**Product**
A miniature pneumatic two-jaw parallel gripper for the end of a small robot arm. It keeps hold of the part if the air fails.

**Who needs it, and why**
Builders of small assembly machines pick up light parts in tight spaces. Their present grippers are too bulky, and drop the part when an emergency stop dumps the air.

**Performance**
- Grip: 78 N at each jaw at 7 bar, on fingers reaching up to 25 mm from the front face
- Payload: 0.4 kg between plain fingers, at a friction of 0.1 and a safety factor of at least 3
- Air lost: still holds 0.1 kg between plain fingers, with a factor of 2
- Total opening: at least 3.5 mm, shared equally
- Full opening from 3.5 bar; each stroke within 0.2 s
- Repeatability: 0.05 mm
- Life: five million cycles

**Size and mass**
- At most 35 mm long, 28 mm along the jaws' travel and 25 mm across, without fingers and fittings
- At most 70 g

**Fits to**
- Customers' fingers: two #4-40 screws each, 7 mm apart across the travel
- Air: two #10-32 miniature fittings with 1/4 in hexagons and 6.1 mm gaskets
- Robot: two #4-40 screws and two 3/32 in dowels; the robot's plate is drilled to suit
- The robot's own four-way valve

**Environment**
- Clean, dry assembly work, −35 to 80 °C
- Dry, filtered air

**Business**
- 800 a year
- Works cost: at most €150
- Our precision machine shop makes it; €4,000 covers all special tooling and fixtures
- One fitter assembles it at a bench

# The design

**What the grip and the small envelope ask for**

Two jaws at 78 N, with a friction of 0.1, hold 2 × 78 × 0.1 = 15.6 N. That is four times the weight of 0.4 kg. The hard case for the guides is the longest finger: 78 N acts 35 mm above the floor of the jaws' guide, a moment of 2.7 N m. The hard case for the cylinder is 3.5 bar, when the air must open the jaws against whatever holds the part without air.

**1. One piston along the axis, with a double wedge**

Two pistons along the jaws' travel, joined by a pinion, would each need 78 / 0.7 = 111 mm², a 12 mm bore before friction. Side by side, with three 2 mm walls, they take 30 mm; the limit across is 25. I choose one 17.5 mm piston on the centre line. Its rod ends in two crossed ribs, and each rib sits in a sloping slot in one jaw. One wedge drives both jaws, so they share the opening equally, and each slot has two ramps, so the drive is positive both ways.

**2. Ramps at 37° from the piston's axis**

At 7 bar the rod side gives 0.7 × 228 = 160 N. With the jaws closed the spring adds 38 N, and I allow 10 N for seal drag. Each jaw's share is 94 N.

- At 37° and a friction of 0.1: 94 / tan(37° + 5.7°) = 102 N, less 9 N on the slot floor, leaves 93 N.
- At 45°: 94 / tan 50.7° − 9 = 68 N. Recovering the force takes a 21 mm bore. With the same walls the body becomes 27.7 mm wide, over the limit.
- At 30° a 16 mm bore would grip hard enough, but the piston travels 3.5 mm instead of 2.65. The same spring then pushes back with 5 N more, which the 3.5 bar case cannot spare with that bore.

**3. A spring that holds when the air is gone**

A check valve would keep the full grip, but only until something leaks. A spring does not leak away. It is 1.25 mm wire, 11.5 mm outside, with 3.5 active coils, and gives 38 N closed and 56 N open. Alone it grips with about 14 N a jaw when closed and 18 N at mid-stroke.

It also sets the lowest supply. At 3.5 bar the full piston face gives 0.35 × 241 = 84 N, so 28 N is left for friction at full opening. A stronger spring would hold more but eat into that.

The spring lies round a boss that carries the rod's bush, so the two share the same length.

**4. Jaws side by side in one slot**

Jaws in line would have sliders of about 12 mm, and the finger's moment would load their ends with 2,730 / 12 = 228 N. Side by side in one 12.7 mm slot, each slider is 23.4 mm long and the figure halves to 117 N. The closing ramps press the jaws' tails down, which takes off more.

The fingers' screws are 7 mm apart but a slider is only 6.3 mm wide. Each post therefore spreads to 12.7 mm above the cover plate. At the neck's grinding relief the stress is 78 × 26.6 / 27.9 mm³ = 74 MPa.

**5. Hard faces wherever something slides**

Five million cycles rule out soft guides. Jaws and wedge are case-hardening steel 16MnCr5, with ground ramps and guides. With the jaws closed, a ramp carries about 138 N on 3.5 mm², or 39 MPa, and needs PTFE grease. The gripping force always pushes the ramps' play to the same side, which serves repeatability.

The cover plate is hardened 420 stainless steel, because the jaws lift against it. The body is 7075-T6 with a hard anodised coat. In steel it would weigh 64 g instead of about 23, and the gripper 100 g.

The rod runs in a phosphor bronze bush right under the wedge. If one jaw is blocked when fully open, its ramp loads the wedge sideways and off centre. With the piston's rim as second support, the bush then carries up to about 1,040 N on 15 mm², or 69 MPa, which is to be tested. In a normal grip the jaws' side forces balance.

**6. Cylinder, seals and air**

The cylinder is bored straight into the body, which saves a liner and its joints. From the rear the bore steps from 19 mm, which suits a stock retaining ring, to 18 and 17.5 mm. The piston's seal is 17.8 mm outside, so it passes the rear port's window without being squeezed.

Both ports sit near the edge of the bore, where the inner corner of each tap drilling opens a small window. The body is 24.2 mm wide, to keep 0.2 mm of metal between the rear port's thread and the bore. The stroke moves only 241 × 2.65 = 0.64 cm³. At 25 mm/s it takes 0.11 s, and there is no cushion.

The hexagon of the rear fitting stays 0.3 mm inside the rear face. The mounting screws and dowels take the two opposite corners clear of that port.

Hoses go from the two fittings to the robot's valve, which should close the jaws when unpowered. There are no cables.

**Making 800 a year**

A mould for metal-powder jaws would use up the tooling budget and still leave the ramps to grind. So the metal pieces we make, apart from the spring, are cut from bar or sheet, and the two jaws are identical.

- Body: milled, then bored from both ends. Every bore feature must be reachable from one end.
- Jaws: milled, hardened and ground, with a relief at the neck's root.
- Cover plate: laser-cut, hardened and ground on both faces. Notch corners are rounded.
- Wedge and rod: one turned blank, with a rib milled from each side.
- Piston, end cap and bush: turned.
- Label: die-cut polyester film.
- Bought: five #1-72 flat head screws, spiral retaining ring, three nitrile O-rings.
- Spring: coiled from music wire, peened and preset.

**Assembly: getting two overhanging jaws under one plate**

1. Put the rod seal into its gland from the jaw slot, press in the bush and size its bore with a pin.
2. Lay one jaw in a nest. Slide the plate fully onto its neck, lay in the wedge and slide it up the ramp to the plate.
3. The second neck now clears the plate's end by 0.3 mm. Pack the slots with grease, lay that jaw on the free rib and push it shut, which draws the wedge home.
4. Lower the set into the body and fit four plate screws with thread locker.
5. From the rear, fit the spring and the piston with its seal. Hold the piston down with a hollow pusher and drive its screw through that. Thread locker under the head seals the hole.
6. Fit the cap with its seal, then the retaining ring. Test, and stick on the label.

For service, the ring comes out and pliers draw the cap by its small boss. With its screw out, the piston follows and its seal can be changed.

**Check against the brief**

- Grip of 78 N a jaw: not yet shown at full reach. I estimate 93 N when the load is close to the plate. At 25 mm the jaw's tail rubs on the plate, and about 7/8 of each jaw's 94 N share is left, or 82 N. A 16 mm bore, with a share of 80 N, would leave 70 N. To be measured on 25 mm fingers, since a little more friction would use up the 4 N to spare.
- Payload of 0.4 kg: met by estimate; 2 × 82 × 0.1 / 3.9 gives a factor of 4.2 at full reach, against 3.
- 0.1 kg without air: not certain. About 12 N a jaw, closed and at full reach, holds 0.12 kg with a factor of 2, but 14 N of drag would leave 10.5 N and 0.107 kg, before the spring's tolerance. Spring load and drag are to be measured together.
- Opening: met, 3.9 mm after ramp play against 3.5, shared equally.
- Opening at 3.5 bar: to be tested. I expect 8 to 14 N of drag against the 28 N available. A 16 mm bore would have only 14 N, and almost no reserve.
- Stroke time and repeatability: to be tested.
- Five million cycles: to be tested. The spring reaches about 875 MPa, hence the peening. The slot's ends have no wipers, so the gripper needs the clean surroundings that the brief promises.
- Size: met, 31.8 × 25.4 × 24.3 mm with the label, within 35 × 28 × 25.
- Mass: met, 59 g estimated, against 70.
- −35 to 80 °C: many nitriles stop at about −30 °C, so the O-rings must be ordered in a grade rated to −35 °C. The drag of cold seals is to be tested.
- Fingers, fittings and robot: met, with #4-40 holes 7 mm apart, #10-32 ports with room for gasket and hexagon, and 2.4 mm holes for the 2.38 mm dowels.
- Cost: not costed. The €150 a piece and the €4,000 for tooling and fixtures both need a calculation. Identical jaws, the bore in the body and parts without moulds help to keep both down.

The ramps do not lock themselves, so without air only the spring holds. Heavier parts then need fingers that enclose them. The web between spring seat and jaw slot is only 0.9 mm thick, the price of the short body. Its stress from the piston's stop and a blocked jaw's load on the bush must be worked out before release.

design.py (build123d, millimetres) builds the pieces and their assembly, and ends with product, the parts list, where each made piece names the folder of its shop programs. Its other words: bodies: what moves as one, the first standing still; joins: how the copies of a body hold; joints: a tree, each at 0 in the pose drawn; flexible: thin and springy; stops: copies that meet at the end of a range; couples: gears, screws, belts and cables; springs: their two ends; cables: drawn only; order: each copy with the way it comes from, and how far; show: about six seconds of the product at work; stands: false if it is held, hung or bolted down; mounted: what a wall, door or bench holds; part_of: the larger machine; yearly: how many are made in a year; spec: the ratings, loads, sizes and flows of such a product; aside: pushed off its place meanwhile; drives: what moves each axis; tools: tool points with their payload; tolerances: datums, sizes and fits that matter, by piece.

FILE: design.py
"""Miniature double-wedge parallel gripper: pneumatic, double-acting, closed by a spring when the air fails.

The pieces are drawn in the gripper's frame: X is the jaws' travel, Y runs across the slot,
Z is the piston's axis from the rear face toward the jaws.
"""
from collections import namedtuple
from math import pi, radians, tan

from build123d import *


# Unified threads: name, major diameter, pitch, tap drill, countersink at the mouth
INCH = 25.4
UnifiedThread = namedtuple("UnifiedThread", "name d pitch drill mouth")
UNF_1 = UnifiedThread("1-72 UNF", 1.85, INCH / 72, 1.5, 2.2)
UNC_4 = UnifiedThread("4-40 UNC", 2.84, INCH / 40, 2.25, 3.4)
UNF_10 = UnifiedThread("10-32 UNF", 4.83, INCH / 32, 4.05, 5.2)
DRILL_POINT, TAP_LEAD = 118, 1.5  # degrees, and pitches of a bottoming tap's tip

# Ratings: MPa of air, newtons at each jaw, longest finger, heaviest part
PRESSURE, JAW_FORCE, FINGER_L, PAYLOAD_KG = 0.7, 78, 25, 0.4
GREASE = "PTFE grease, NLGI 2"

# Body
BODY_L, BODY_W, BODY_H = 25.4, 24.2, 23.8
CORNER = 1.1
SLOT_W, SLOT_DEPTH = 12.7, 7.9
SLOT_Z = BODY_H - SLOT_DEPTH
SCREW_X, SCREW_Y = 9.9, 8.7
SCREW_TAPPED, SCREW_DRILLED = 5.4, 6.2

# Air ports, #10-32, in the face opposite the label: for miniature fittings with a 1/4 in hexagon and a 6.1 gasket.
# The inner corner of each tap drilling opens a window into its chamber, outside the travel of every seal.
PORT_X, OPEN_PORT_Z, CLOSE_PORT_Z = 8.5, 4.0, 11.1
PORT_THREAD = 4.0  # full thread, 5/32 in
PORT_TAPPED = round(PORT_THREAD + TAP_LEAD * UNF_10.pitch, 1)
OPEN_PORT_DRILLED, CLOSE_PORT_DRILLED = 6.3, 6.7

# Rear face: #4-40 screws to the robot, and a slip fit on 3/32 in dowels to ASME B18.8.2
MOUNT_X, MOUNT_Y, MOUNT_TAPPED, MOUNT_DRILLED = 9.9, 9.3, 5.0, 6.2
DOWEL_X, DOWEL_Y, DOWEL_D, DOWEL_DEPTH = 10.6, 5.6, 2.4, 3.2
DOWEL_DRILL, DOWEL_DRILLED, DOWEL_MOUTH = 2.2, 3.8, 2.9

# Cylinder. The cap's wider bore runs on past the opening port, so the piston's seal goes by that window unsqueezed.
BORE_D, FLOOR_Z = 17.5, 12.5
LEAD_IN, LEAD_ANGLE = 0.25, 30  # at each step of the bore and on the rod's end, for the seals
LEAD_L = LEAD_IN / tan(radians(LEAD_ANGLE))
CAP_BORE_D, STEP_Z = BORE_D + 2 * LEAD_IN, 5.0
CAP_LEAD_D, MOUTH_D = CAP_BORE_D + 2 * LEAD_IN, 19.0  # the mouth suits a stock ring
BREAK, ENTRY = 0.2, 0.3  # edge break on turned faces, and chamfer where a fit begins
RING_GROOVE_D, RING_GROOVE_W, RING_Z = 19.7, 0.6, 0.5  # for a light spiral ring in a 19 bore
BOSS_D, BOSS_Z = 8.6, 9.7  # holds the rod's seal and bush, centres the spring and ends the opening stroke
SEAT_OD, SEAT_Z = 14.6, 15.0  # spring seat round the boss

# O-rings, bore and cord, and the widths of their grooves; the two that slide are of self-lubricating nitrile
PISTON_SEAL, CAP_SEAL, ROD_SEAL = (14.5, 1.5), (16.0, 1.0), (3.8, 1.0)
WIDE_GROOVE, NARROW_GROOVE = 1.8, 1.3

# Rod guide: a bronze bush, pressed in from the jaw slot, shuts the open gland of the rod's seal
BUSH_ID, BUSH_SEAT_D, BUSH_L, BUSH_SUNK = 4.0, 7.0, 4.0, 0.1
BUSH_PRESS, BUSH_BREAK = 0.03, 0.15
BUSH_OD, BUSH_Z = BUSH_SEAT_D + BUSH_PRESS, SLOT_Z - BUSH_SUNK - BUSH_L
GLAND_D, GLAND_Z = 5.65, BUSH_Z - NARROW_GROOVE
ROD_HOLE_D = 4.2  # clears the rod

# Cover plate
PLATE_T, PLATE_BREAK, PLATE_CORNER_R = 2.0, 0.2, 1.0
NOTCH_PLAY, PLATE_SINK_D = 0.25, 4.2
NOTCH_X = 4.8  # inner end of a notch
NOTCH_R = 0.2  # round corners for the laser and the quench

# Flat head socket screw, #1-72 x 1/4, ASME B18.3
HEAD_D, HEAD_ANGLE, SOCKET_AF = 3.65, 82, 1.27  # a head near the least that the standard allows
HEAD_MOST_D = 4.27  # its largest, to the sharp edge
SCREW_L, SOCKET_DEPTH, SCREW_CLEARANCE_D = 6.35, 0.8, 2.05
HEAD_SLOPE = tan(radians(HEAD_ANGLE / 2))
HEAD_SUNK = (PLATE_SINK_D - HEAD_D) / 2 / HEAD_SLOPE

# Jaws
JAW_TRAVEL = 2.0
SIDE_PLAY, LIFT_PLAY = 0.02, 0.025  # at each sliding face, before the body's coat
JAW_Z = SLOT_Z + LIFT_PLAY
SLIDER_H = SLOT_DEPTH - 2 * LIFT_PLAY
JAW_Y = SLOT_W / 2 - SIDE_PLAY
TAIL_X, POST_OUT = -BODY_L / 2, BODY_L / 2 - JAW_TRAVEL
POST_T, POST_GAP, POST_CHAMFER = 5.5, 0.35, 0.3
POST_IN = POST_OUT - POST_T
OVERALL_H = 31.8
POST_Z, TIP_Z = BODY_H + PLATE_T + POST_GAP - JAW_Z, OVERALL_H - JAW_Z
FINGER_PITCH, FINGER_DROP = 7.0, 3.0  # #4-40 holes for the fingers
ROOT_D, ROOT_SHIFT = 1.5, 0.4  # grinding relief at the root of the neck
ROOT_PLACE = (POST_IN - ROOT_SHIFT, SLIDER_H + ROOT_SHIFT)
POCKET_L, POCKET_W, POCKET_DEPTH = 14.0, 3.0, 0.3  # grease pocket in the slider's outer side
POCKET_PLACE = (-JAW_TRAVEL / 2, SLIDER_H / 2)

# Double wedge and the jaws' ramps. Each jaw covers the other's sloping slot, and the room between them is packed with grease.
RAMP_ANGLE = 37  # from the piston's axis
SLOPE = tan(radians(RAMP_ANGLE))
STROKE = JAW_TRAVEL / SLOPE
WEDGE_H, WEDGE_W, WEDGE_LIFT = 2.7, 6.3, 0.3
RIB_X, RIB_L = -4.8, 10.0  # foot of the closing ramp, and from ramp to ramp
RIB_GAP = 0.1  # between a rib and the other jaw
RIB_CHAMFER = 0.3  # leads a rib into its slot, and clears the slot's corners
TIP_CUT = 0.4  # taken off each sharp end of a ramp
RAMP_PLAY, RAMP_DEPTH = 0.025, 3.2
RELIEF_X, RELIEF_DEPTH = -5.9, 2.2  # clears the rod
ROD_D, ROD_END_Z, ROD_ROOT_R = BUSH_ID - 0.01, 5.0, 0.4
WEDGE_Z = SLOT_Z + WEDGE_LIFT
ROD_L = WEDGE_Z - ROD_END_Z
ROD_TAPPED, ROD_DRILLED = 4.8, 5.5

# Retaining ring: one turn of flat wire, with a gap that lets it close to the bore's mouth, and a notch to lift its end
RING_T, RING_B, RING_GAP, RING_NOTCH_R, RING_NOTCH_ANGLE = 0.46, 1.4, 3.0, 0.7, 19

# End cap, from its rear face
CAP_Z = RING_Z + RING_T
CAP_RIM_D, CAP_RIM_T = CAP_LEAD_D - 0.2, 0.15  # the cone ahead of the rim stops in the bore's first lead-in
CAP_D, CAP_T = CAP_BORE_D - 0.08, 2.3
CAP_GROOVE_D, CAP_GROOVE_Z = 16.4, 0.5  # 20% squeeze
CAP_DISH_D, CAP_FLOOR_T = 15.2, 1.4  # the piston's cup reaches into the dish
CAP_GRIP_D, CAP_GRIP_H = 5.0, 0.8  # boss for the pliers that draw the cap out

# Piston, from the pad that stops it on the cap
PISTON_Z = CAP_Z + CAP_FLOOR_T
PAD_D, PAD_H = 6.0, 0.2  # the air gets behind the piston round it
PISTON_D, PISTON_T, PISTON_STEP = BORE_D - 0.08, 6.1, 2.5
PISTON_GROOVE_D, PISTON_GROOVE_Z = 14.8, 3.1  # 10% squeeze, so that the spring overcomes the drag
HUB_D, HUB_H = 7.0, BOSS_Z - STROKE - PISTON_Z  # the hub ends the opening stroke
PILOT_D, PILOT_Z = BUSH_ID, ROD_END_Z - PISTON_Z
RECESS_D, RECESS_Z = 11.9, 1.1
PISTON_SINK_D = round(HEAD_MOST_D + 0.2, 1)  # no head stands out of the face that stops the piston
PISTON_SCREW_Z = PISTON_Z + (PISTON_SINK_D - HEAD_D) / 2 / HEAD_SLOPE

# Fail-safe spring: 38 N with the jaws closed; 56 N with them open, at 41% of the wire's strength and 1.9 clear of solid
SPRING_WIRE, SPRING_OD, SPRING_COILS, SPRING_FREE = 1.25, 11.5, 3.5, 17.3
SPRING_Z = PISTON_Z + RECESS_Z
SPRING_FITTED = SEAT_Z - SPRING_Z

# Label
LABEL_L, LABEL_W, LABEL_R, LABEL_Z = 20.0, 11.0, 2.4, 6.4
LABEL_T = 0.1

SCREW_PLACES = [(sx * SCREW_X, sy * SCREW_Y) for sx, sy in ((1, 1), (-1, 1), (-1, -1), (1, -1))]
MOUNT_PLACES = [(s * MOUNT_X, -s * MOUNT_Y) for s in (1, -1)]
DOWEL_PLACES = [(s * DOWEL_X, -s * DOWEL_Y) for s in (1, -1)]
PORTS = [(-PORT_X, OPEN_PORT_Z, OPEN_PORT_DRILLED), (PORT_X, CLOSE_PORT_Z, CLOSE_PORT_DRILLED)]
FINGER_PLACES = [(s * FINGER_PITCH / 2, TIP_Z - FINGER_DROP) for s in (1, -1)]


def point_length(d):
    """Length of a twist drill's point."""
    return d / 2 / tan(radians(DRILL_POINT / 2))


def blind_hole(d, depth, drill, drilled, mouth):
    """A countersunk hole, tapped or reamed to d, with its drilling below; it runs down from the origin."""
    with BuildPart() as hole:
        with BuildSketch(Plane.XZ):
            Polygon((0, 0), (0, -drilled - point_length(drill)), (drill / 2, -drilled), (drill / 2, -depth),
                    (d / 2, -depth), (d / 2, (d - mouth) / 2), (mouth / 2, 0), align=None)
        revolve(axis=Axis.Z)
    return hole.part


def tapped_hole(thread, depth, drilled):
    return blind_hole(thread.d, depth, thread.drill, drilled, thread.mouth)


def ramp_x(height):
    """Where the wedge's closing ramp lies at a height above the wedge's foot."""
    return RIB_X - height * SLOPE


def rib_outline():
    """One rib of the wedge, as X and Z."""
    land = TIP_CUT / SLOPE
    return [(ramp_x(0), 0), (ramp_x(land) + RIB_L, 0), (ramp_x(land) + RIB_L, land), (ramp_x(WEDGE_H) + RIB_L, WEDGE_H),
            (ramp_x(WEDGE_H - land), WEDGE_H), (ramp_x(WEDGE_H - land), WEDGE_H - land)]


def ramp_slot_outline():
    """The sloping slot in a jaw, as X and Z."""
    land, foot = TIP_CUT / SLOPE, WEDGE_Z - JAW_Z
    closing = lambda z: ramp_x(z - foot) - RAMP_PLAY
    opening = lambda z: ramp_x(z - foot) + RIB_L + RAMP_PLAY
    top = SLIDER_H - land
    return [(closing(land), 0), (opening(0), 0), (opening(top), top), (opening(top), SLIDER_H),
            (closing(SLIDER_H), SLIDER_H), (closing(land), land)]


def cylinder_profile():
    """Mouth, cap's bore and cylinder, as radius and Z, from the rear face to the floor."""
    mouth, cap, bore, ring = MOUTH_D / 2, CAP_BORE_D / 2, BORE_D / 2, RING_Z + RING_GROOVE_W
    return [(mouth + BREAK / 2, 0), (mouth, BREAK / 2), (mouth, ring), (CAP_LEAD_D / 2, ring), (cap, ring + LEAD_L), (cap, STEP_Z),
            (bore, STEP_Z + LEAD_L), (bore, FLOOR_Z)]


def gland_profile():
    """The bush's seat and the gland of the rod's seal, as radius and Z, from the jaw slot inward."""
    seat, gland = BUSH_SEAT_D / 2, GLAND_D / 2
    return [(seat + ENTRY, SLOT_Z), (seat, SLOT_Z - ENTRY), (seat, BUSH_Z), (gland + BUSH_BREAK, BUSH_Z),
            (gland, BUSH_Z - BUSH_BREAK / tan(radians(LEAD_ANGLE))), (gland, GLAND_Z), (ROD_HOLE_D / 2, GLAND_Z)]


def make_body():
    screw_hole = tapped_hole(UNF_1, SCREW_TAPPED, SCREW_DRILLED)
    mount_hole = tapped_hole(UNC_4, MOUNT_TAPPED, MOUNT_DRILLED)
    dowel_hole = blind_hole(DOWEL_D, DOWEL_DEPTH, DOWEL_DRILL, DOWEL_DRILLED, DOWEL_MOUTH)
    ports = [(x, z, tapped_hole(UNF_10, PORT_TAPPED, drilled)) for x, z, drilled in PORTS]
    with BuildPart() as body:
        with BuildSketch() as outline:
            Rectangle(BODY_L, BODY_W)
            chamfer(outline.vertices(), CORNER)
        extrude(amount=BODY_H)
        # jaw slot
        with BuildSketch(Plane.XY.offset(SLOT_Z)):
            Rectangle(BODY_L, SLOT_W)
        extrude(amount=SLOT_DEPTH, mode=Mode.SUBTRACT)
        # cylinder with the ring's groove, spring seat round the boss, gland and bush seat
        with BuildSketch(Plane.XZ):
            Polygon((0, 0), *cylinder_profile(), (SEAT_OD / 2, FLOOR_Z), (SEAT_OD / 2, SEAT_Z), (BOSS_D / 2, SEAT_Z),
                    (BOSS_D / 2, BOSS_Z + ENTRY), (BOSS_D / 2 - ENTRY, BOSS_Z), (ROD_HOLE_D / 2, BOSS_Z),
                    *reversed(gland_profile()), (0, SLOT_Z), align=None)
            with Locations((0, RING_Z)):
                Rectangle(RING_GROOVE_D / 2, RING_GROOVE_W, align=Align.MIN)
        revolve(axis=Axis.Z, mode=Mode.SUBTRACT)
        # holes of the cover plate's screws
        with Locations(*[(x, y, BODY_H) for x, y in SCREW_PLACES]):
            add(screw_hole, mode=Mode.SUBTRACT)
        # mounting pattern
        with Locations(*MOUNT_PLACES):
            add(mount_hole, rotation=(180, 0, 0), mode=Mode.SUBTRACT)
        with Locations(*DOWEL_PLACES):
            add(dowel_hole, rotation=(180, 0, 0), mode=Mode.SUBTRACT)
        # air ports
        for x, z, port in ports:
            with Locations((x, -BODY_W / 2, z)):
                add(port, rotation=(90, 0, 0), mode=Mode.SUBTRACT)
    return body.part


def make_cover_plate():
    with BuildPart() as plate:
        # the body's outline, with a notch for each jaw's neck
        with BuildSketch() as outline:
            Rectangle(BODY_L, BODY_W)
            chamfer(outline.vertices(), CORNER)
            fillet(outline.vertices(), PLATE_CORNER_R)
            with Locations((BODY_L / 2, -SLOT_W / 4), (-BODY_L / 2, SLOT_W / 4)):
                RectangleRounded(BODY_L - 2 * NOTCH_X, SLOT_W / 2 + 2 * NOTCH_PLAY, NOTCH_R, mode=Mode.SUBTRACT)
        extrude(amount=PLATE_T)
        levels = plate.edges().group_by(Axis.Z)
        chamfer(levels[0] + levels[-1], PLATE_BREAK)
        with Locations(*[(x, y, PLATE_T) for x, y in SCREW_PLACES]):
            CounterSinkHole(SCREW_CLEARANCE_D / 2, PLATE_SINK_D / 2, counter_sink_angle=HEAD_ANGLE)
    return plate.part


def jaw_outline():
    """Slider, neck and post seen from the side, as X and Z."""
    c = POST_CHAMFER
    return [(TAIL_X, 0), (POST_OUT, 0), (POST_OUT, TIP_Z - c), (POST_OUT - c, TIP_Z), (POST_IN + c, TIP_Z),
            (POST_IN, TIP_Z - c), (POST_IN, SLIDER_H), (TAIL_X, SLIDER_H)]


def overhang_outline():
    """The part of the post that reaches over the cover plate, as X and Z."""
    return [(POST_IN, POST_Z), (POST_OUT, POST_Z), *jaw_outline()[2:6]]


def make_jaw():
    with BuildPart() as jaw:
        # slider, neck and post, half the slot wide
        with BuildSketch(Plane.XZ.offset(SIDE_PLAY)):
            Polygon(*jaw_outline(), align=None)
        extrude(amount=JAW_Y - SIDE_PLAY)
        # the post's other half
        with BuildSketch(Plane.XZ.offset(-JAW_Y)):
            Polygon(*overhang_outline(), align=None)
        extrude(amount=JAW_Y + SIDE_PLAY)
        sides = jaw.edges().group_by(Axis.Y)
        chamfer(sides[0] + sides[-1], POST_CHAMFER)
        with BuildSketch(Plane.XZ):
            with Locations(ROOT_PLACE):
                Circle(ROOT_D / 2)
        extrude(amount=JAW_Y, mode=Mode.SUBTRACT)
        # chamfer along the inner edge of the foot
        with BuildSketch(Plane.YZ.offset(TAIL_X)):
            Polygon((-SIDE_PLAY - POST_CHAMFER, 0), (-SIDE_PLAY, 0), (-SIDE_PLAY, POST_CHAMFER), align=None)
        extrude(amount=POST_OUT - TAIL_X, mode=Mode.SUBTRACT)
        # sloping slot for the wedge's rib, and the relief for the rod
        with BuildSketch(Plane.XZ):
            Polygon(*ramp_slot_outline(), align=None)
        extrude(amount=RAMP_DEPTH, mode=Mode.SUBTRACT)
        with BuildSketch(Plane.XZ):
            with Locations((RELIEF_X, 0)):
                Rectangle(RIB_X - RELIEF_X, SLIDER_H / 2, align=Align.MIN)
        extrude(amount=RELIEF_DEPTH, mode=Mode.SUBTRACT)
        # grease pocket, which the slot's wall covers over the whole travel
        with BuildSketch(Plane.XZ.offset(JAW_Y)):
            with Locations(POCKET_PLACE):
                SlotOverall(POCKET_L, POCKET_W)
        extrude(amount=-POCKET_DEPTH, mode=Mode.SUBTRACT)
        # finger holes, countersunk from both sides
        for x, turn in ((POST_OUT, 90), (POST_IN, -90)):
            with Locations(*[Location((x, y, z), (0, turn, 0)) for y, z in FINGER_PLACES]):
                CounterSinkHole(UNC_4.d / 2, UNC_4.mouth / 2, POST_T, 90)
    return jaw.part


def make_wedge():
    screw_hole = tapped_hole(UNF_1, ROD_TAPPED, ROD_DRILLED)
    rib = rib_outline()
    crossed = [(-x, z) for x, z in reversed(rib)]
    with BuildPart() as wedge:
        # two crossed ribs, joined where they overlap
        with BuildSketch(Plane.XZ.offset(RIB_GAP)):
            Polygon(*rib, align=None)
        extrude(amount=WEDGE_W / 2 - RIB_GAP)
        with BuildSketch(Plane.XZ.offset(-WEDGE_W / 2)):
            Polygon(*crossed, align=None)
        extrude(amount=WEDGE_W / 2 - RIB_GAP)
        with BuildSketch(Plane.XZ):
            Polygon(*rib, align=None)
            Polygon(*crossed, align=None, mode=Mode.INTERSECT)
        extrude(amount=RIB_GAP, both=True)
        sides = wedge.edges().group_by(Axis.Y)
        chamfer(sides[0] + sides[-1], RIB_CHAMFER)
        # piston rod
        with BuildSketch(Plane.XZ):
            Polygon((0, 0), (0, -ROD_L), (ROD_D / 2 - LEAD_IN, -ROD_L), (ROD_D / 2, LEAD_L - ROD_L), (ROD_D / 2, 0), align=None)
        revolve(axis=Axis.Z)
        fillet(wedge.edges().filter_by(GeomType.CIRCLE).sort_by(Axis.Z)[-1], ROD_ROOT_R)
        with Locations((0, 0, -ROD_L)):
            add(screw_hole, rotation=(180, 0, 0), mode=Mode.SUBTRACT)
    return wedge.part


def make_rod_bush():
    # both ends are alike; the bore is sized with a pin once the bush is pressed in
    with BuildPart() as bush:
        with BuildSketch():
            Circle(BUSH_OD / 2)
            Circle(BUSH_ID / 2, mode=Mode.SUBTRACT)
        extrude(amount=BUSH_L)
        chamfer(bush.edges().filter_by(GeomType.CIRCLE).group_by(SortBy.RADIUS)[0], BUSH_BREAK)
        chamfer(bush.edges().filter_by(GeomType.CIRCLE).group_by(SortBy.RADIUS)[-1], ENTRY)
    return bush.part


def piston_profile():
    """The piston's outside without its groove, as radius and Z: pad, cup and rim."""
    r, cup = PISTON_D / 2, PISTON_GROOVE_D / 2
    return [(PAD_D / 2, 0), (PAD_D / 2 + PAD_H, PAD_H), (cup - ENTRY, PAD_H), (cup, PAD_H + ENTRY), (cup, PISTON_STEP),
            (r - BREAK, PISTON_STEP), (r, PISTON_STEP + BREAK), (r, PISTON_T - ENTRY), (r - ENTRY, PISTON_T)]


def make_piston():
    with BuildPart() as piston:
        # a cup that holds the spring, round a hub
        with BuildSketch(Plane.XZ):
            Polygon((0, 0), *piston_profile(), (RECESS_D / 2, PISTON_T), (RECESS_D / 2, RECESS_Z), (HUB_D / 2, RECESS_Z),
                    (HUB_D / 2, HUB_H), (0, HUB_H), align=None)
            with Locations((PISTON_GROOVE_D / 2, PISTON_GROOVE_Z)):
                Rectangle(PISTON_D / 2, WIDE_GROOVE, align=Align.MIN, mode=Mode.SUBTRACT)
        revolve(axis=Axis.Z)
        # pilot for the rod, and the screw's seat
        with Locations((0, 0, HUB_H)):
            CounterSinkHole(PILOT_D / 2, PILOT_D / 2 + ENTRY, HUB_H - PILOT_Z, 90)
        with Locations(Rotation(180, 0, 0)):
            CounterSinkHole(SCREW_CLEARANCE_D / 2, PISTON_SINK_D / 2, counter_sink_angle=HEAD_ANGLE)
    return piston.part


def cap_profile():
    """The cap's outside without its groove, as radius and Z, from the rear face to the dish's rim."""
    rim, r = CAP_RIM_D / 2, CAP_D / 2
    return [(rim, 0), (rim, CAP_RIM_T), (r, CAP_GROOVE_Z), (r, CAP_T - BREAK), (r - BREAK, CAP_T)]


def make_end_cap():
    with BuildPart() as cap:
        with BuildSketch(Plane.XZ):
            Polygon((0, 0), *cap_profile(), (CAP_DISH_D / 2, CAP_T), (CAP_DISH_D / 2, CAP_FLOOR_T), (0, CAP_FLOOR_T), align=None)
            with Locations((CAP_GROOVE_D / 2, CAP_GROOVE_Z)):
                Rectangle(CAP_D / 2, NARROW_GROOVE, align=Align.MIN, mode=Mode.SUBTRACT)
        revolve(axis=Axis.Z)
        # boss for pliers
        with BuildSketch():
            Circle(CAP_GRIP_D / 2)
        extrude(amount=-CAP_GRIP_H)
    return cap.part


def make_spring():
    with BuildPart() as spring:
        with BuildSketch():
            Circle(SPRING_OD / 2)
            Circle(SPRING_OD / 2 - SPRING_WIRE, mode=Mode.SUBTRACT)
        extrude(amount=SPRING_FITTED)
    return spring.part


def make_label():
    with BuildPart() as label:
        with BuildSketch():
            RectangleRounded(LABEL_L, LABEL_W, LABEL_R)
        extrude(amount=LABEL_T)
    return label.part


def make_screw():
    r, head = UNF_1.d / 2, HEAD_D / 2
    with BuildPart() as screw:
        with BuildSketch(Plane.XZ):
            Polygon((0, 0), (0, -SCREW_L), (r - BREAK, -SCREW_L), (r, BREAK - SCREW_L), (r, (r - head) / HEAD_SLOPE),
                    (head, 0), align=None)
        revolve(axis=Axis.Z)
        with BuildSketch():
            RegularPolygon(SOCKET_AF / 2, 6, major_radius=False)
        extrude(amount=-SOCKET_DEPTH, mode=Mode.SUBTRACT)
    return screw.part


def make_retaining_ring():
    r = RING_GROOVE_D / 2
    with BuildPart() as ring:
        with BuildSketch():
            Circle(r)
            Circle(r - RING_B, mode=Mode.SUBTRACT)
            Rectangle(r, RING_GAP, align=(Align.MIN, Align.CENTER), mode=Mode.SUBTRACT)
            with PolarLocations(r, 1, RING_NOTCH_ANGLE):
                Circle(RING_NOTCH_R, mode=Mode.SUBTRACT)
        extrude(amount=RING_T)
    return ring.part


def make_o_ring(seal, seat_d):
    _, cord = seal
    with BuildPart() as ring:
        Torus((seat_d + cord) / 2, cord / 2)
    return ring.part


LYING = Plane(origin=(0, 0, BODY_L / 2), x_dir=(0, 0, 1), z_dir=(1, 0, 0))


def at(x, y, z):
    """A point of the gripper's frame in the product's."""
    return list(LYING.from_local_coords((x, y, z)))


def way(x, y, z):
    """A direction of the gripper's frame in the product's."""
    return list(LYING.x_dir * x + LYING.y_dir * y + LYING.z_dir * z)


FORWARD, BACK = way(0, 0, 1), way(0, 0, -1)
RAMP_MID, BUSH_MID, GLAND_MID = WEDGE_Z + WEDGE_H / 2, BUSH_Z + BUSH_L / 2, GLAND_Z + NARROW_GROOVE / 2
SLIDER_WALL_Y, RIB_Y = -(JAW_Y + RAMP_DEPTH) / 2, -(RELIEF_DEPTH + WEDGE_W / 2 - RIB_CHAMFER) / 2
CLOSING_RAMP_X, POST_FACE = ramp_x(WEDGE_H / 2), (FINGER_PITCH / 4, TIP_Z - FINGER_DROP / 3)

# To take the second jaw, the plate is pushed home on the first jaw's neck and the wedge up that jaw's ramp until it
# meets the plate. With both on these stops, the second neck clears the plate's end by 0.3.
WEDGE_RISE = BODY_H - WEDGE_Z - WEDGE_H
SPREAD = 2 * WEDGE_RISE * SLOPE
PLATE_ASIDE = SPREAD + POST_IN - NOTCH_X

# Air force on the piston: the rod side closes the jaws, the full face opens them.
CLOSING_FORCE = round(PRESSURE * pi / 4 * (BORE_D ** 2 - ROD_D ** 2))
OPENING_FORCE = round(PRESSURE * pi / 4 * BORE_D ** 2)
BAR = 10 * PRESSURE
CHAMBER_R = (BORE_D + PISTON_GROOVE_D) / 4

FLAT_HEAD = {
    "bought": "flat head socket screw #1-72 x 1/4, alloy steel, thread lock", "material": "steel", "finish": "blackened steel",
    "threads": [{"male": True, "d": UNF_1.d, "pitch": UNF_1.pitch,
                 "from": [0, 0, (UNF_1.d - HEAD_D) / 2 / HEAD_SLOPE], "to": [0, 0, -SCREW_L]}],
}

if __name__ == "__main__":
    lying, jaw, screw = LYING.location, make_jaw(), make_screw()
    assembly = Compound(children=[
        lying * make_body(),  # Cylinder body-1
        lying * Location((0, 0, BODY_H)) * make_cover_plate(),  # Cover plate-1
        *[lying * Location((x, y, BODY_H + PLATE_T - HEAD_SUNK)) * screw for x, y in SCREW_PLACES],  # Plate screw
        lying * Location((0, 0, JAW_Z)) * jaw,  # Jaw-1
        lying * Location((0, 0, JAW_Z), (0, 0, 180)) * jaw,  # Jaw-2
        lying * Location((0, 0, WEDGE_Z)) * make_wedge(),  # Wedge and rod-1
        lying * Location((0, 0, BUSH_Z)) * make_rod_bush(),  # Rod bush-1
        lying * Location((0, 0, PISTON_Z)) * make_piston(),  # Piston-1
        lying * Location((0, 0, PISTON_SCREW_Z), (180, 0, 0)) * screw,  # Piston screw-1
        lying * Location((0, 0, SPRING_Z)) * make_spring(),  # Spring-1
        lying * Location((0, 0, CAP_Z)) * make_end_cap(),  # End cap-1
        lying * Location((0, 0, RING_Z)) * make_retaining_ring(),  # Retaining ring-1
        lying * Location((0, 0, PISTON_Z + PISTON_GROOVE_Z + WIDE_GROOVE / 2)) * make_o_ring(PISTON_SEAL, PISTON_GROOVE_D),  # Piston seal-1
        lying * Location((0, 0, GLAND_MID)) * make_o_ring(ROD_SEAL, ROD_D),  # Rod seal-1
        lying * Location((0, 0, CAP_Z + CAP_GROOVE_Z + NARROW_GROOVE / 2)) * make_o_ring(CAP_SEAL, CAP_GROOVE_D),  # Cap seal-1
        lying * Location((0, BODY_W / 2, LABEL_Z), (-90, 0, 0)) * make_label(),  # Label-1
    ])

product = {
    "name": "Pneumatic double-wedge parallel gripper with fail-safe spring",
    "yearly": 800,
    "pieces": {
        # the body's finish is a hard coat sealed with PTFE
        "Cylinder body": {"folder": "body", "material": "aluminium 7075-T6", "finish": "#6b6642 anodised aluminium"},
        "Cover plate": {"folder": "cover_plate", "material": "stainless steel 420", "finish": "stainless steel"},
        "Jaw": {"folder": "jaw", "material": "case-hardening steel 16MnCr5", "finish": "#78756c steel"},
        "Wedge and rod": {"folder": "wedge", "material": "case-hardening steel 16MnCr5", "finish": "steel"},
        "Rod bush": {"folder": "rod_bush", "material": "phosphor bronze", "finish": "bronze"},
        "Piston": {"folder": "piston", "material": "aluminium 7075-T6", "finish": "#6b6642 anodised aluminium"},
        "End cap": {"folder": "end_cap", "material": "aluminium 7075-T6", "finish": "#6b6642 anodised aluminium"},
        "Spring": {"folder": "spring", "material": "spring steel", "finish": "steel"},  # music wire, shot-peened and preset
        "Label": {"folder": "label", "material": "PET", "finish": "white plastic"},
        "Plate screw": FLAT_HEAD,
        "Piston screw": FLAT_HEAD,  # its thread locker also goes under the head, and seals the hole
        "Retaining ring": {"bought": "internal spiral retaining ring, light duty, for a 19 bore, 0.46 thick", "material": "spring steel", "finish": "blackened steel", "flexible": True},
        "Piston seal": {"bought": "ORING %gx%g" % PISTON_SEAL, "material": "rubber NBR"},
        "Rod seal": {"bought": "ORING %gx%g" % ROD_SEAL, "material": "rubber NBR"},
        "Cap seal": {"bought": "ORING %gx%g" % CAP_SEAL, "material": "rubber NBR"},
    },
    "bodies": {
        "body": ["Cylinder body-1"],
        "piston": ["Piston-1", "Wedge and rod-1", "Piston screw-1", "Piston seal-1"],
        "upper jaw": ["Jaw-1"],
        "lower jaw": ["Jaw-2"],
    },
    # the label is self-adhesive; the ring goes in through a tapered sleeve and springs out into its groove
    "joins": [["Label-1", "Cylinder body-1", "glue"], ["Retaining ring-1", "Cylinder body-1", "snap"],
              ["Rod bush-1", "Cylinder body-1", "press"]],
    "joints": [
        {"name": "piston", "type": "slide", "on": "body", "moves": "piston", "at": at(0, 0, BUSH_MID), "axis": FORWARD, "range": [0, STROKE]},
        {"name": "upper jaw", "type": "slide", "on": "body", "moves": "upper jaw", "at": at(0, -SLOT_W / 4, RAMP_MID), "axis": way(1, 0, 0), "range": [0, JAW_TRAVEL]},
        {"name": "lower jaw", "type": "slide", "on": "body", "moves": "lower jaw", "at": at(0, SLOT_W / 4, RAMP_MID), "axis": way(-1, 0, 0), "range": [0, JAW_TRAVEL]},
    ],
    # sliding ramps, not teeth: each rib of the wedge drives one jaw in both directions
    "couples": [
        {"follows": "upper jaw", "drive": "piston", "ratio": SLOPE, "between": ["Jaw-1", "Wedge and rod-1"]},
        {"follows": "lower jaw", "drive": "piston", "ratio": SLOPE, "between": ["Jaw-2", "Wedge and rod-1"]},
    ],
    "stops": [{"joint": "piston", "at": 0, "between": ["Piston-1", "End cap-1"]},
              {"joint": "piston", "at": STROKE, "between": ["Piston-1", "Cylinder body-1"]}],
    "springs": [{"copy": "Spring-1", "from": ["piston", at(0, 0, SPRING_Z)], "to": ["body", at(0, 0, SEAT_Z)]}],
    # a cylinder has no peak: these are the air's closing and opening forces, without the spring
    "drives": [{"joint": "piston", "by": ["Cylinder body-1", "Piston-1"], "rated": CLOSING_FORCE, "peak": OPENING_FORCE, "speed": 25}],
    # both jaws share the payload, between fingers that the user makes
    "tools": [{"on": "Jaw-1", "at": at(POST_IN, 0, OVERALL_H - FINGER_DROP), "payload_kg": PAYLOAD_KG}],
    # Supply: dry air, 3.5 to 7 bar, from the robot's four-way valve. The rear port opens the jaws, the front port
    # closes them, and with the air dumped the spring keeps them closed. There is nothing electric.
    "cables": [],
    # ramps, guides and seals are greased as they go in, and the outer O-rings are stretched into their grooves
    "order": [
        {"put": ["Cylinder body-1"]},
        {"put": ["Rod seal-1"], "from": FORWARD, "travel": 20},
        {"put": ["Rod bush-1"], "from": FORWARD, "travel": 20},
        # The first jaw lies on its outer side in a fixed nest, and the other three pieces are laid on it one by one.
        # Pushing the second jaw shut then draws the wedge home, and the set is carried by a grip across both posts.
        {"group": "jaw set", "steps": [
            {"put": ["Jaw-2"]},
            {"put": ["Cover plate-1"], "from": way(1, 0, 0), "travel": 30},
            {"put": ["Wedge and rod-1"], "from": way(0, -1, 0), "travel": 20},
            {"put": ["Jaw-1"], "from": way(0, -1, 0), "travel": 20,
             "aside": {"Cover plate-1": way(-PLATE_ASIDE, 0, 0), "Jaw-2": way(-SPREAD, 0, 0),
                       "Wedge and rod-1": way(-SPREAD / 2, 0, WEDGE_RISE)}},
        ]},
        {"put": ["@jaw set"], "from": FORWARD, "travel": 20},
        {"put": [f"Plate screw-{n}" for n in (1, 2, 3, 4)], "from": FORWARD, "travel": 15},
        # The gripper now stands on its shut posts in a pocket, which holds the wedge. A hollow pusher takes the piston
        # by its cup and presses it onto the rod, and the driver works through the pusher.
        {"put": ["Spring-1"], "from": BACK, "travel": 20},
        {"group": "piston set", "steps": [{"put": ["Piston-1"]}, {"put": ["Piston seal-1"], "from": BACK, "travel": 10}]},
        {"put": ["@piston set"], "from": BACK, "travel": 15},
        {"put": ["Piston screw-1"], "from": BACK, "travel": 15},
        {"group": "cap set", "steps": [{"put": ["End cap-1"]}, {"put": ["Cap seal-1"], "from": FORWARD, "travel": 10}]},
        {"put": ["@cap set"], "from": BACK, "travel": 10},
        {"put": ["Retaining ring-1"], "from": BACK, "travel": 10},
        {"put": ["Label-1"], "from": way(0, 1, 0), "travel": 10},
    ],
    "show": [{"move": {"piston": STROKE}, "seconds": 1}, {"move": {"piston": STROKE / 2}, "seconds": 0.7},
             {"move": {"piston": STROKE}, "seconds": 0.7}, {"move": {"piston": 0}, "seconds": 1.2},
             {"move": {"piston": STROKE}, "seconds": 1.2}, {"move": {"piston": 0}, "seconds": 1.2}],
    # every fit, gland, ramp and stop is held closer than the general tolerance; sizes hold before the coat
    "tolerances": {
        "Cylinder body": {
            "general": "ISO 2768-fH", "datums": [[0, SCREW_Y, BODY_H], [BORE_D / 2, 0, PISTON_Z + PISTON_T], [0, SLOT_W / 2, RAMP_MID]],
            "features": [
                # jaw slot
                *[{"at": [0, side * SLOT_W / 2, RAMP_MID], "place": 0.01, "ra": 0.8} for side in (1, -1)],
                {"at": [SCREW_X, 0, SLOT_Z], "place": 0.02, "ra": 0.8},
                # cylinder, cap's bore and the ring's groove
                {"at": [BORE_D / 2, 0, PISTON_Z + PISTON_T], "size": "H8", "ra": 0.4},
                {"at": [CAP_BORE_D / 2, 0, OPEN_PORT_Z], "size": "H8", "ra": 0.8},
                {"at": [RING_GROOVE_D / 2, 0, RING_Z + RING_GROOVE_W / 2], "size": "H10"},
                {"at": [(RING_GROOVE_D + MOUTH_D) / 4, 0, RING_Z], "place": 0.05},
                # bush seat and gland, the piston's stop and the spring's seat
                {"at": [BUSH_SEAT_D / 2, 0, BUSH_MID], "size": "H7", "position": 0.03},
                {"at": [GLAND_D / 2, 0, GLAND_MID], "size": "H8", "position": 0.03, "ra": 0.8},
                {"at": [(GLAND_D + ROD_HOLE_D) / 4, 0, GLAND_Z], "place": 0.05},
                {"at": [GLAND_D / 2, 0, BOSS_Z], "place": 0.05},
                {"at": [(BOSS_D + SEAT_OD) / 4, 0, SEAT_Z], "place": 0.05},
                # ports and dowel holes
                *[{"at": [x, PORT_THREAD - BODY_W / 2, z], "d": UNF_10.d, "position": 0.1} for x, z, _ in PORTS],
                *[{"at": [x, y, DOWEL_DEPTH / 2], "d": DOWEL_D, "size": "H7", "position": 0.025} for x, y in DOWEL_PLACES]]},
        "Jaw": {
            "general": "ISO 2768-mK", "datums": [[0, SLIDER_WALL_Y, 0], [POST_IN + POST_T / 2, -JAW_Y, SLIDER_H / 2], [POST_IN, *POST_FACE]],
            "features": [
                # guides
                {"at": [POST_IN + POST_T / 2, -SIDE_PLAY, SLIDER_H / 2], "place": 0.01, "ra": 0.4},
                {"at": [0, SLIDER_WALL_Y, SLIDER_H], "place": 0.01, "ra": 0.4},
                # both ramps and their floor, and the fingers' other face
                *[{"at": [x, RIB_Y, RAMP_MID - JAW_Z], "place": 0.008, "ra": 0.4}
                  for x in (CLOSING_RAMP_X - RAMP_PLAY, CLOSING_RAMP_X + RIB_L + RAMP_PLAY)],
                {"at": [0, -RAMP_DEPTH, RAMP_MID - JAW_Z], "place": 0.01},
                {"at": [POST_OUT, *POST_FACE], "place": 0.02}]},
        "Wedge and rod": {
            "general": "ISO 2768-fH", "datums": [[ROD_D / 2, 0, BUSH_MID - WEDGE_Z], [ROD_D / 3, 0, -ROD_L], [0, -WEDGE_W / 2, WEDGE_H / 2]],
            "features": [
                {"at": [ROD_D / 2, 0, BUSH_MID - WEDGE_Z], "size": "h5", "ra": 0.2},
                *[{"at": [side * x, side * RIB_Y, WEDGE_H / 2], "place": 0.008, "ra": 0.4}
                  for side in (1, -1) for x in (CLOSING_RAMP_X, CLOSING_RAMP_X + RIB_L)],
                *[{"at": [0, side * WEDGE_W / 2, WEDGE_H / 2], "place": 0.01} for side in (1, -1)]]},
        "Rod bush": {
            "general": "ISO 2768-fH", "datums": [[BUSH_OD / 2, 0, BUSH_L / 2]],
            "features": [{"at": [BUSH_OD / 2, 0, BUSH_L / 2], "size": "h6"},
                         {"at": [BUSH_ID / 2, 0, BUSH_L / 2], "size": "H6", "position": 0.015, "ra": 0.4}]},
        "Piston": {
            "general": "ISO 2768-fH", "datums": [[PILOT_D / 3, 0, PILOT_Z], [PILOT_D / 2, 0, (PILOT_Z + HUB_H) / 2]],
            "features": [
                {"at": [PILOT_D / 2, 0, (PILOT_Z + HUB_H) / 2], "size": "H7"},
                {"at": [PISTON_D / 2, 0, PISTON_T - 2 * ENTRY], "size": "h7", "position": 0.02, "ra": 0.8},
                {"at": [PISTON_GROOVE_D / 2, 0, PISTON_GROOVE_Z + WIDE_GROOVE / 2], "size": "h8", "position": 0.02, "ra": 0.8},
                *[{"at": [CHAMBER_R, 0, z], "place": 0.03} for z in (PISTON_GROOVE_Z, PISTON_GROOVE_Z + WIDE_GROOVE)],
                # both stops, and the spring's seat
                *[{"at": [(PAD_D + PISTON_SINK_D) / 4, 0, z], "place": 0.03} for z in (0, HUB_H)],
                {"at": [(HUB_D + RECESS_D) / 4, 0, RECESS_Z], "place": 0.05}]},
        "End cap": {
            "general": "ISO 2768-fH", "datums": [[CAP_DISH_D / 2, 0, 0], [CAP_D / 2, 0, CAP_T - ENTRY]],
            "features": [
                {"at": [CAP_D / 2, 0, CAP_T - ENTRY], "size": "h8"},
                {"at": [CAP_RIM_D / 2, 0, CAP_RIM_T / 2], "size": "h9"},
                {"at": [CAP_GROOVE_D / 2, 0, CAP_GROOVE_Z + NARROW_GROOVE / 2], "size": "h9", "position": 0.03, "ra": 0.8},
                *[{"at": [(CAP_GROOVE_D + CAP_D) / 4, 0, z], "place": 0.03} for z in (CAP_GROOVE_Z, CAP_GROOVE_Z + NARROW_GROOVE)],
                {"at": [PAD_D / 2, 0, CAP_FLOOR_T], "place": 0.03}]},
    },
    "part_of": "robot arm",
    "stands": False,
    "mounted": ["Cylinder body-1"],
    "spec": {
        "grams": 59,
        "size": [OVERALL_H, BODY_W, BODY_L],
        "celsius": [-35, 80],
        "grease": GREASE,
        "mates": [["Jaw-1", f"holes {FINGER_PITCH:g}"], ["Jaw-2", f"holes {FINGER_PITCH:g}"]],
        "work": [{"drive": "piston", "by": "fluid", "out": joint, "travel": JAW_TRAVEL, "newtons": JAW_FORCE, "rated": CLOSING_FORCE}
                 for joint in ("upper jaw", "lower jaw")],
        "loads": [{"in": "Cylinder body-1", "bar": BAR},
                  *[{"on": copy, "newtons": JAW_FORCE, "way": way(side, 0, 0), "at": at(side * POST_IN, 0, BODY_H + PLATE_T + FINGER_L)}
                    for copy, side in (("Jaw-1", 1), ("Jaw-2", -1))]],
        # each port leads to a closed chamber, which it both fills and vents
        "flows": [{"of": "air", "bar": BAR, "in": at(x, (PORT_TAPPED - BODY_W) / 2, z), "out": at(0, CHAMBER_R, z), "bore": 1}
                  for x, z, _ in PORTS],
    },
}
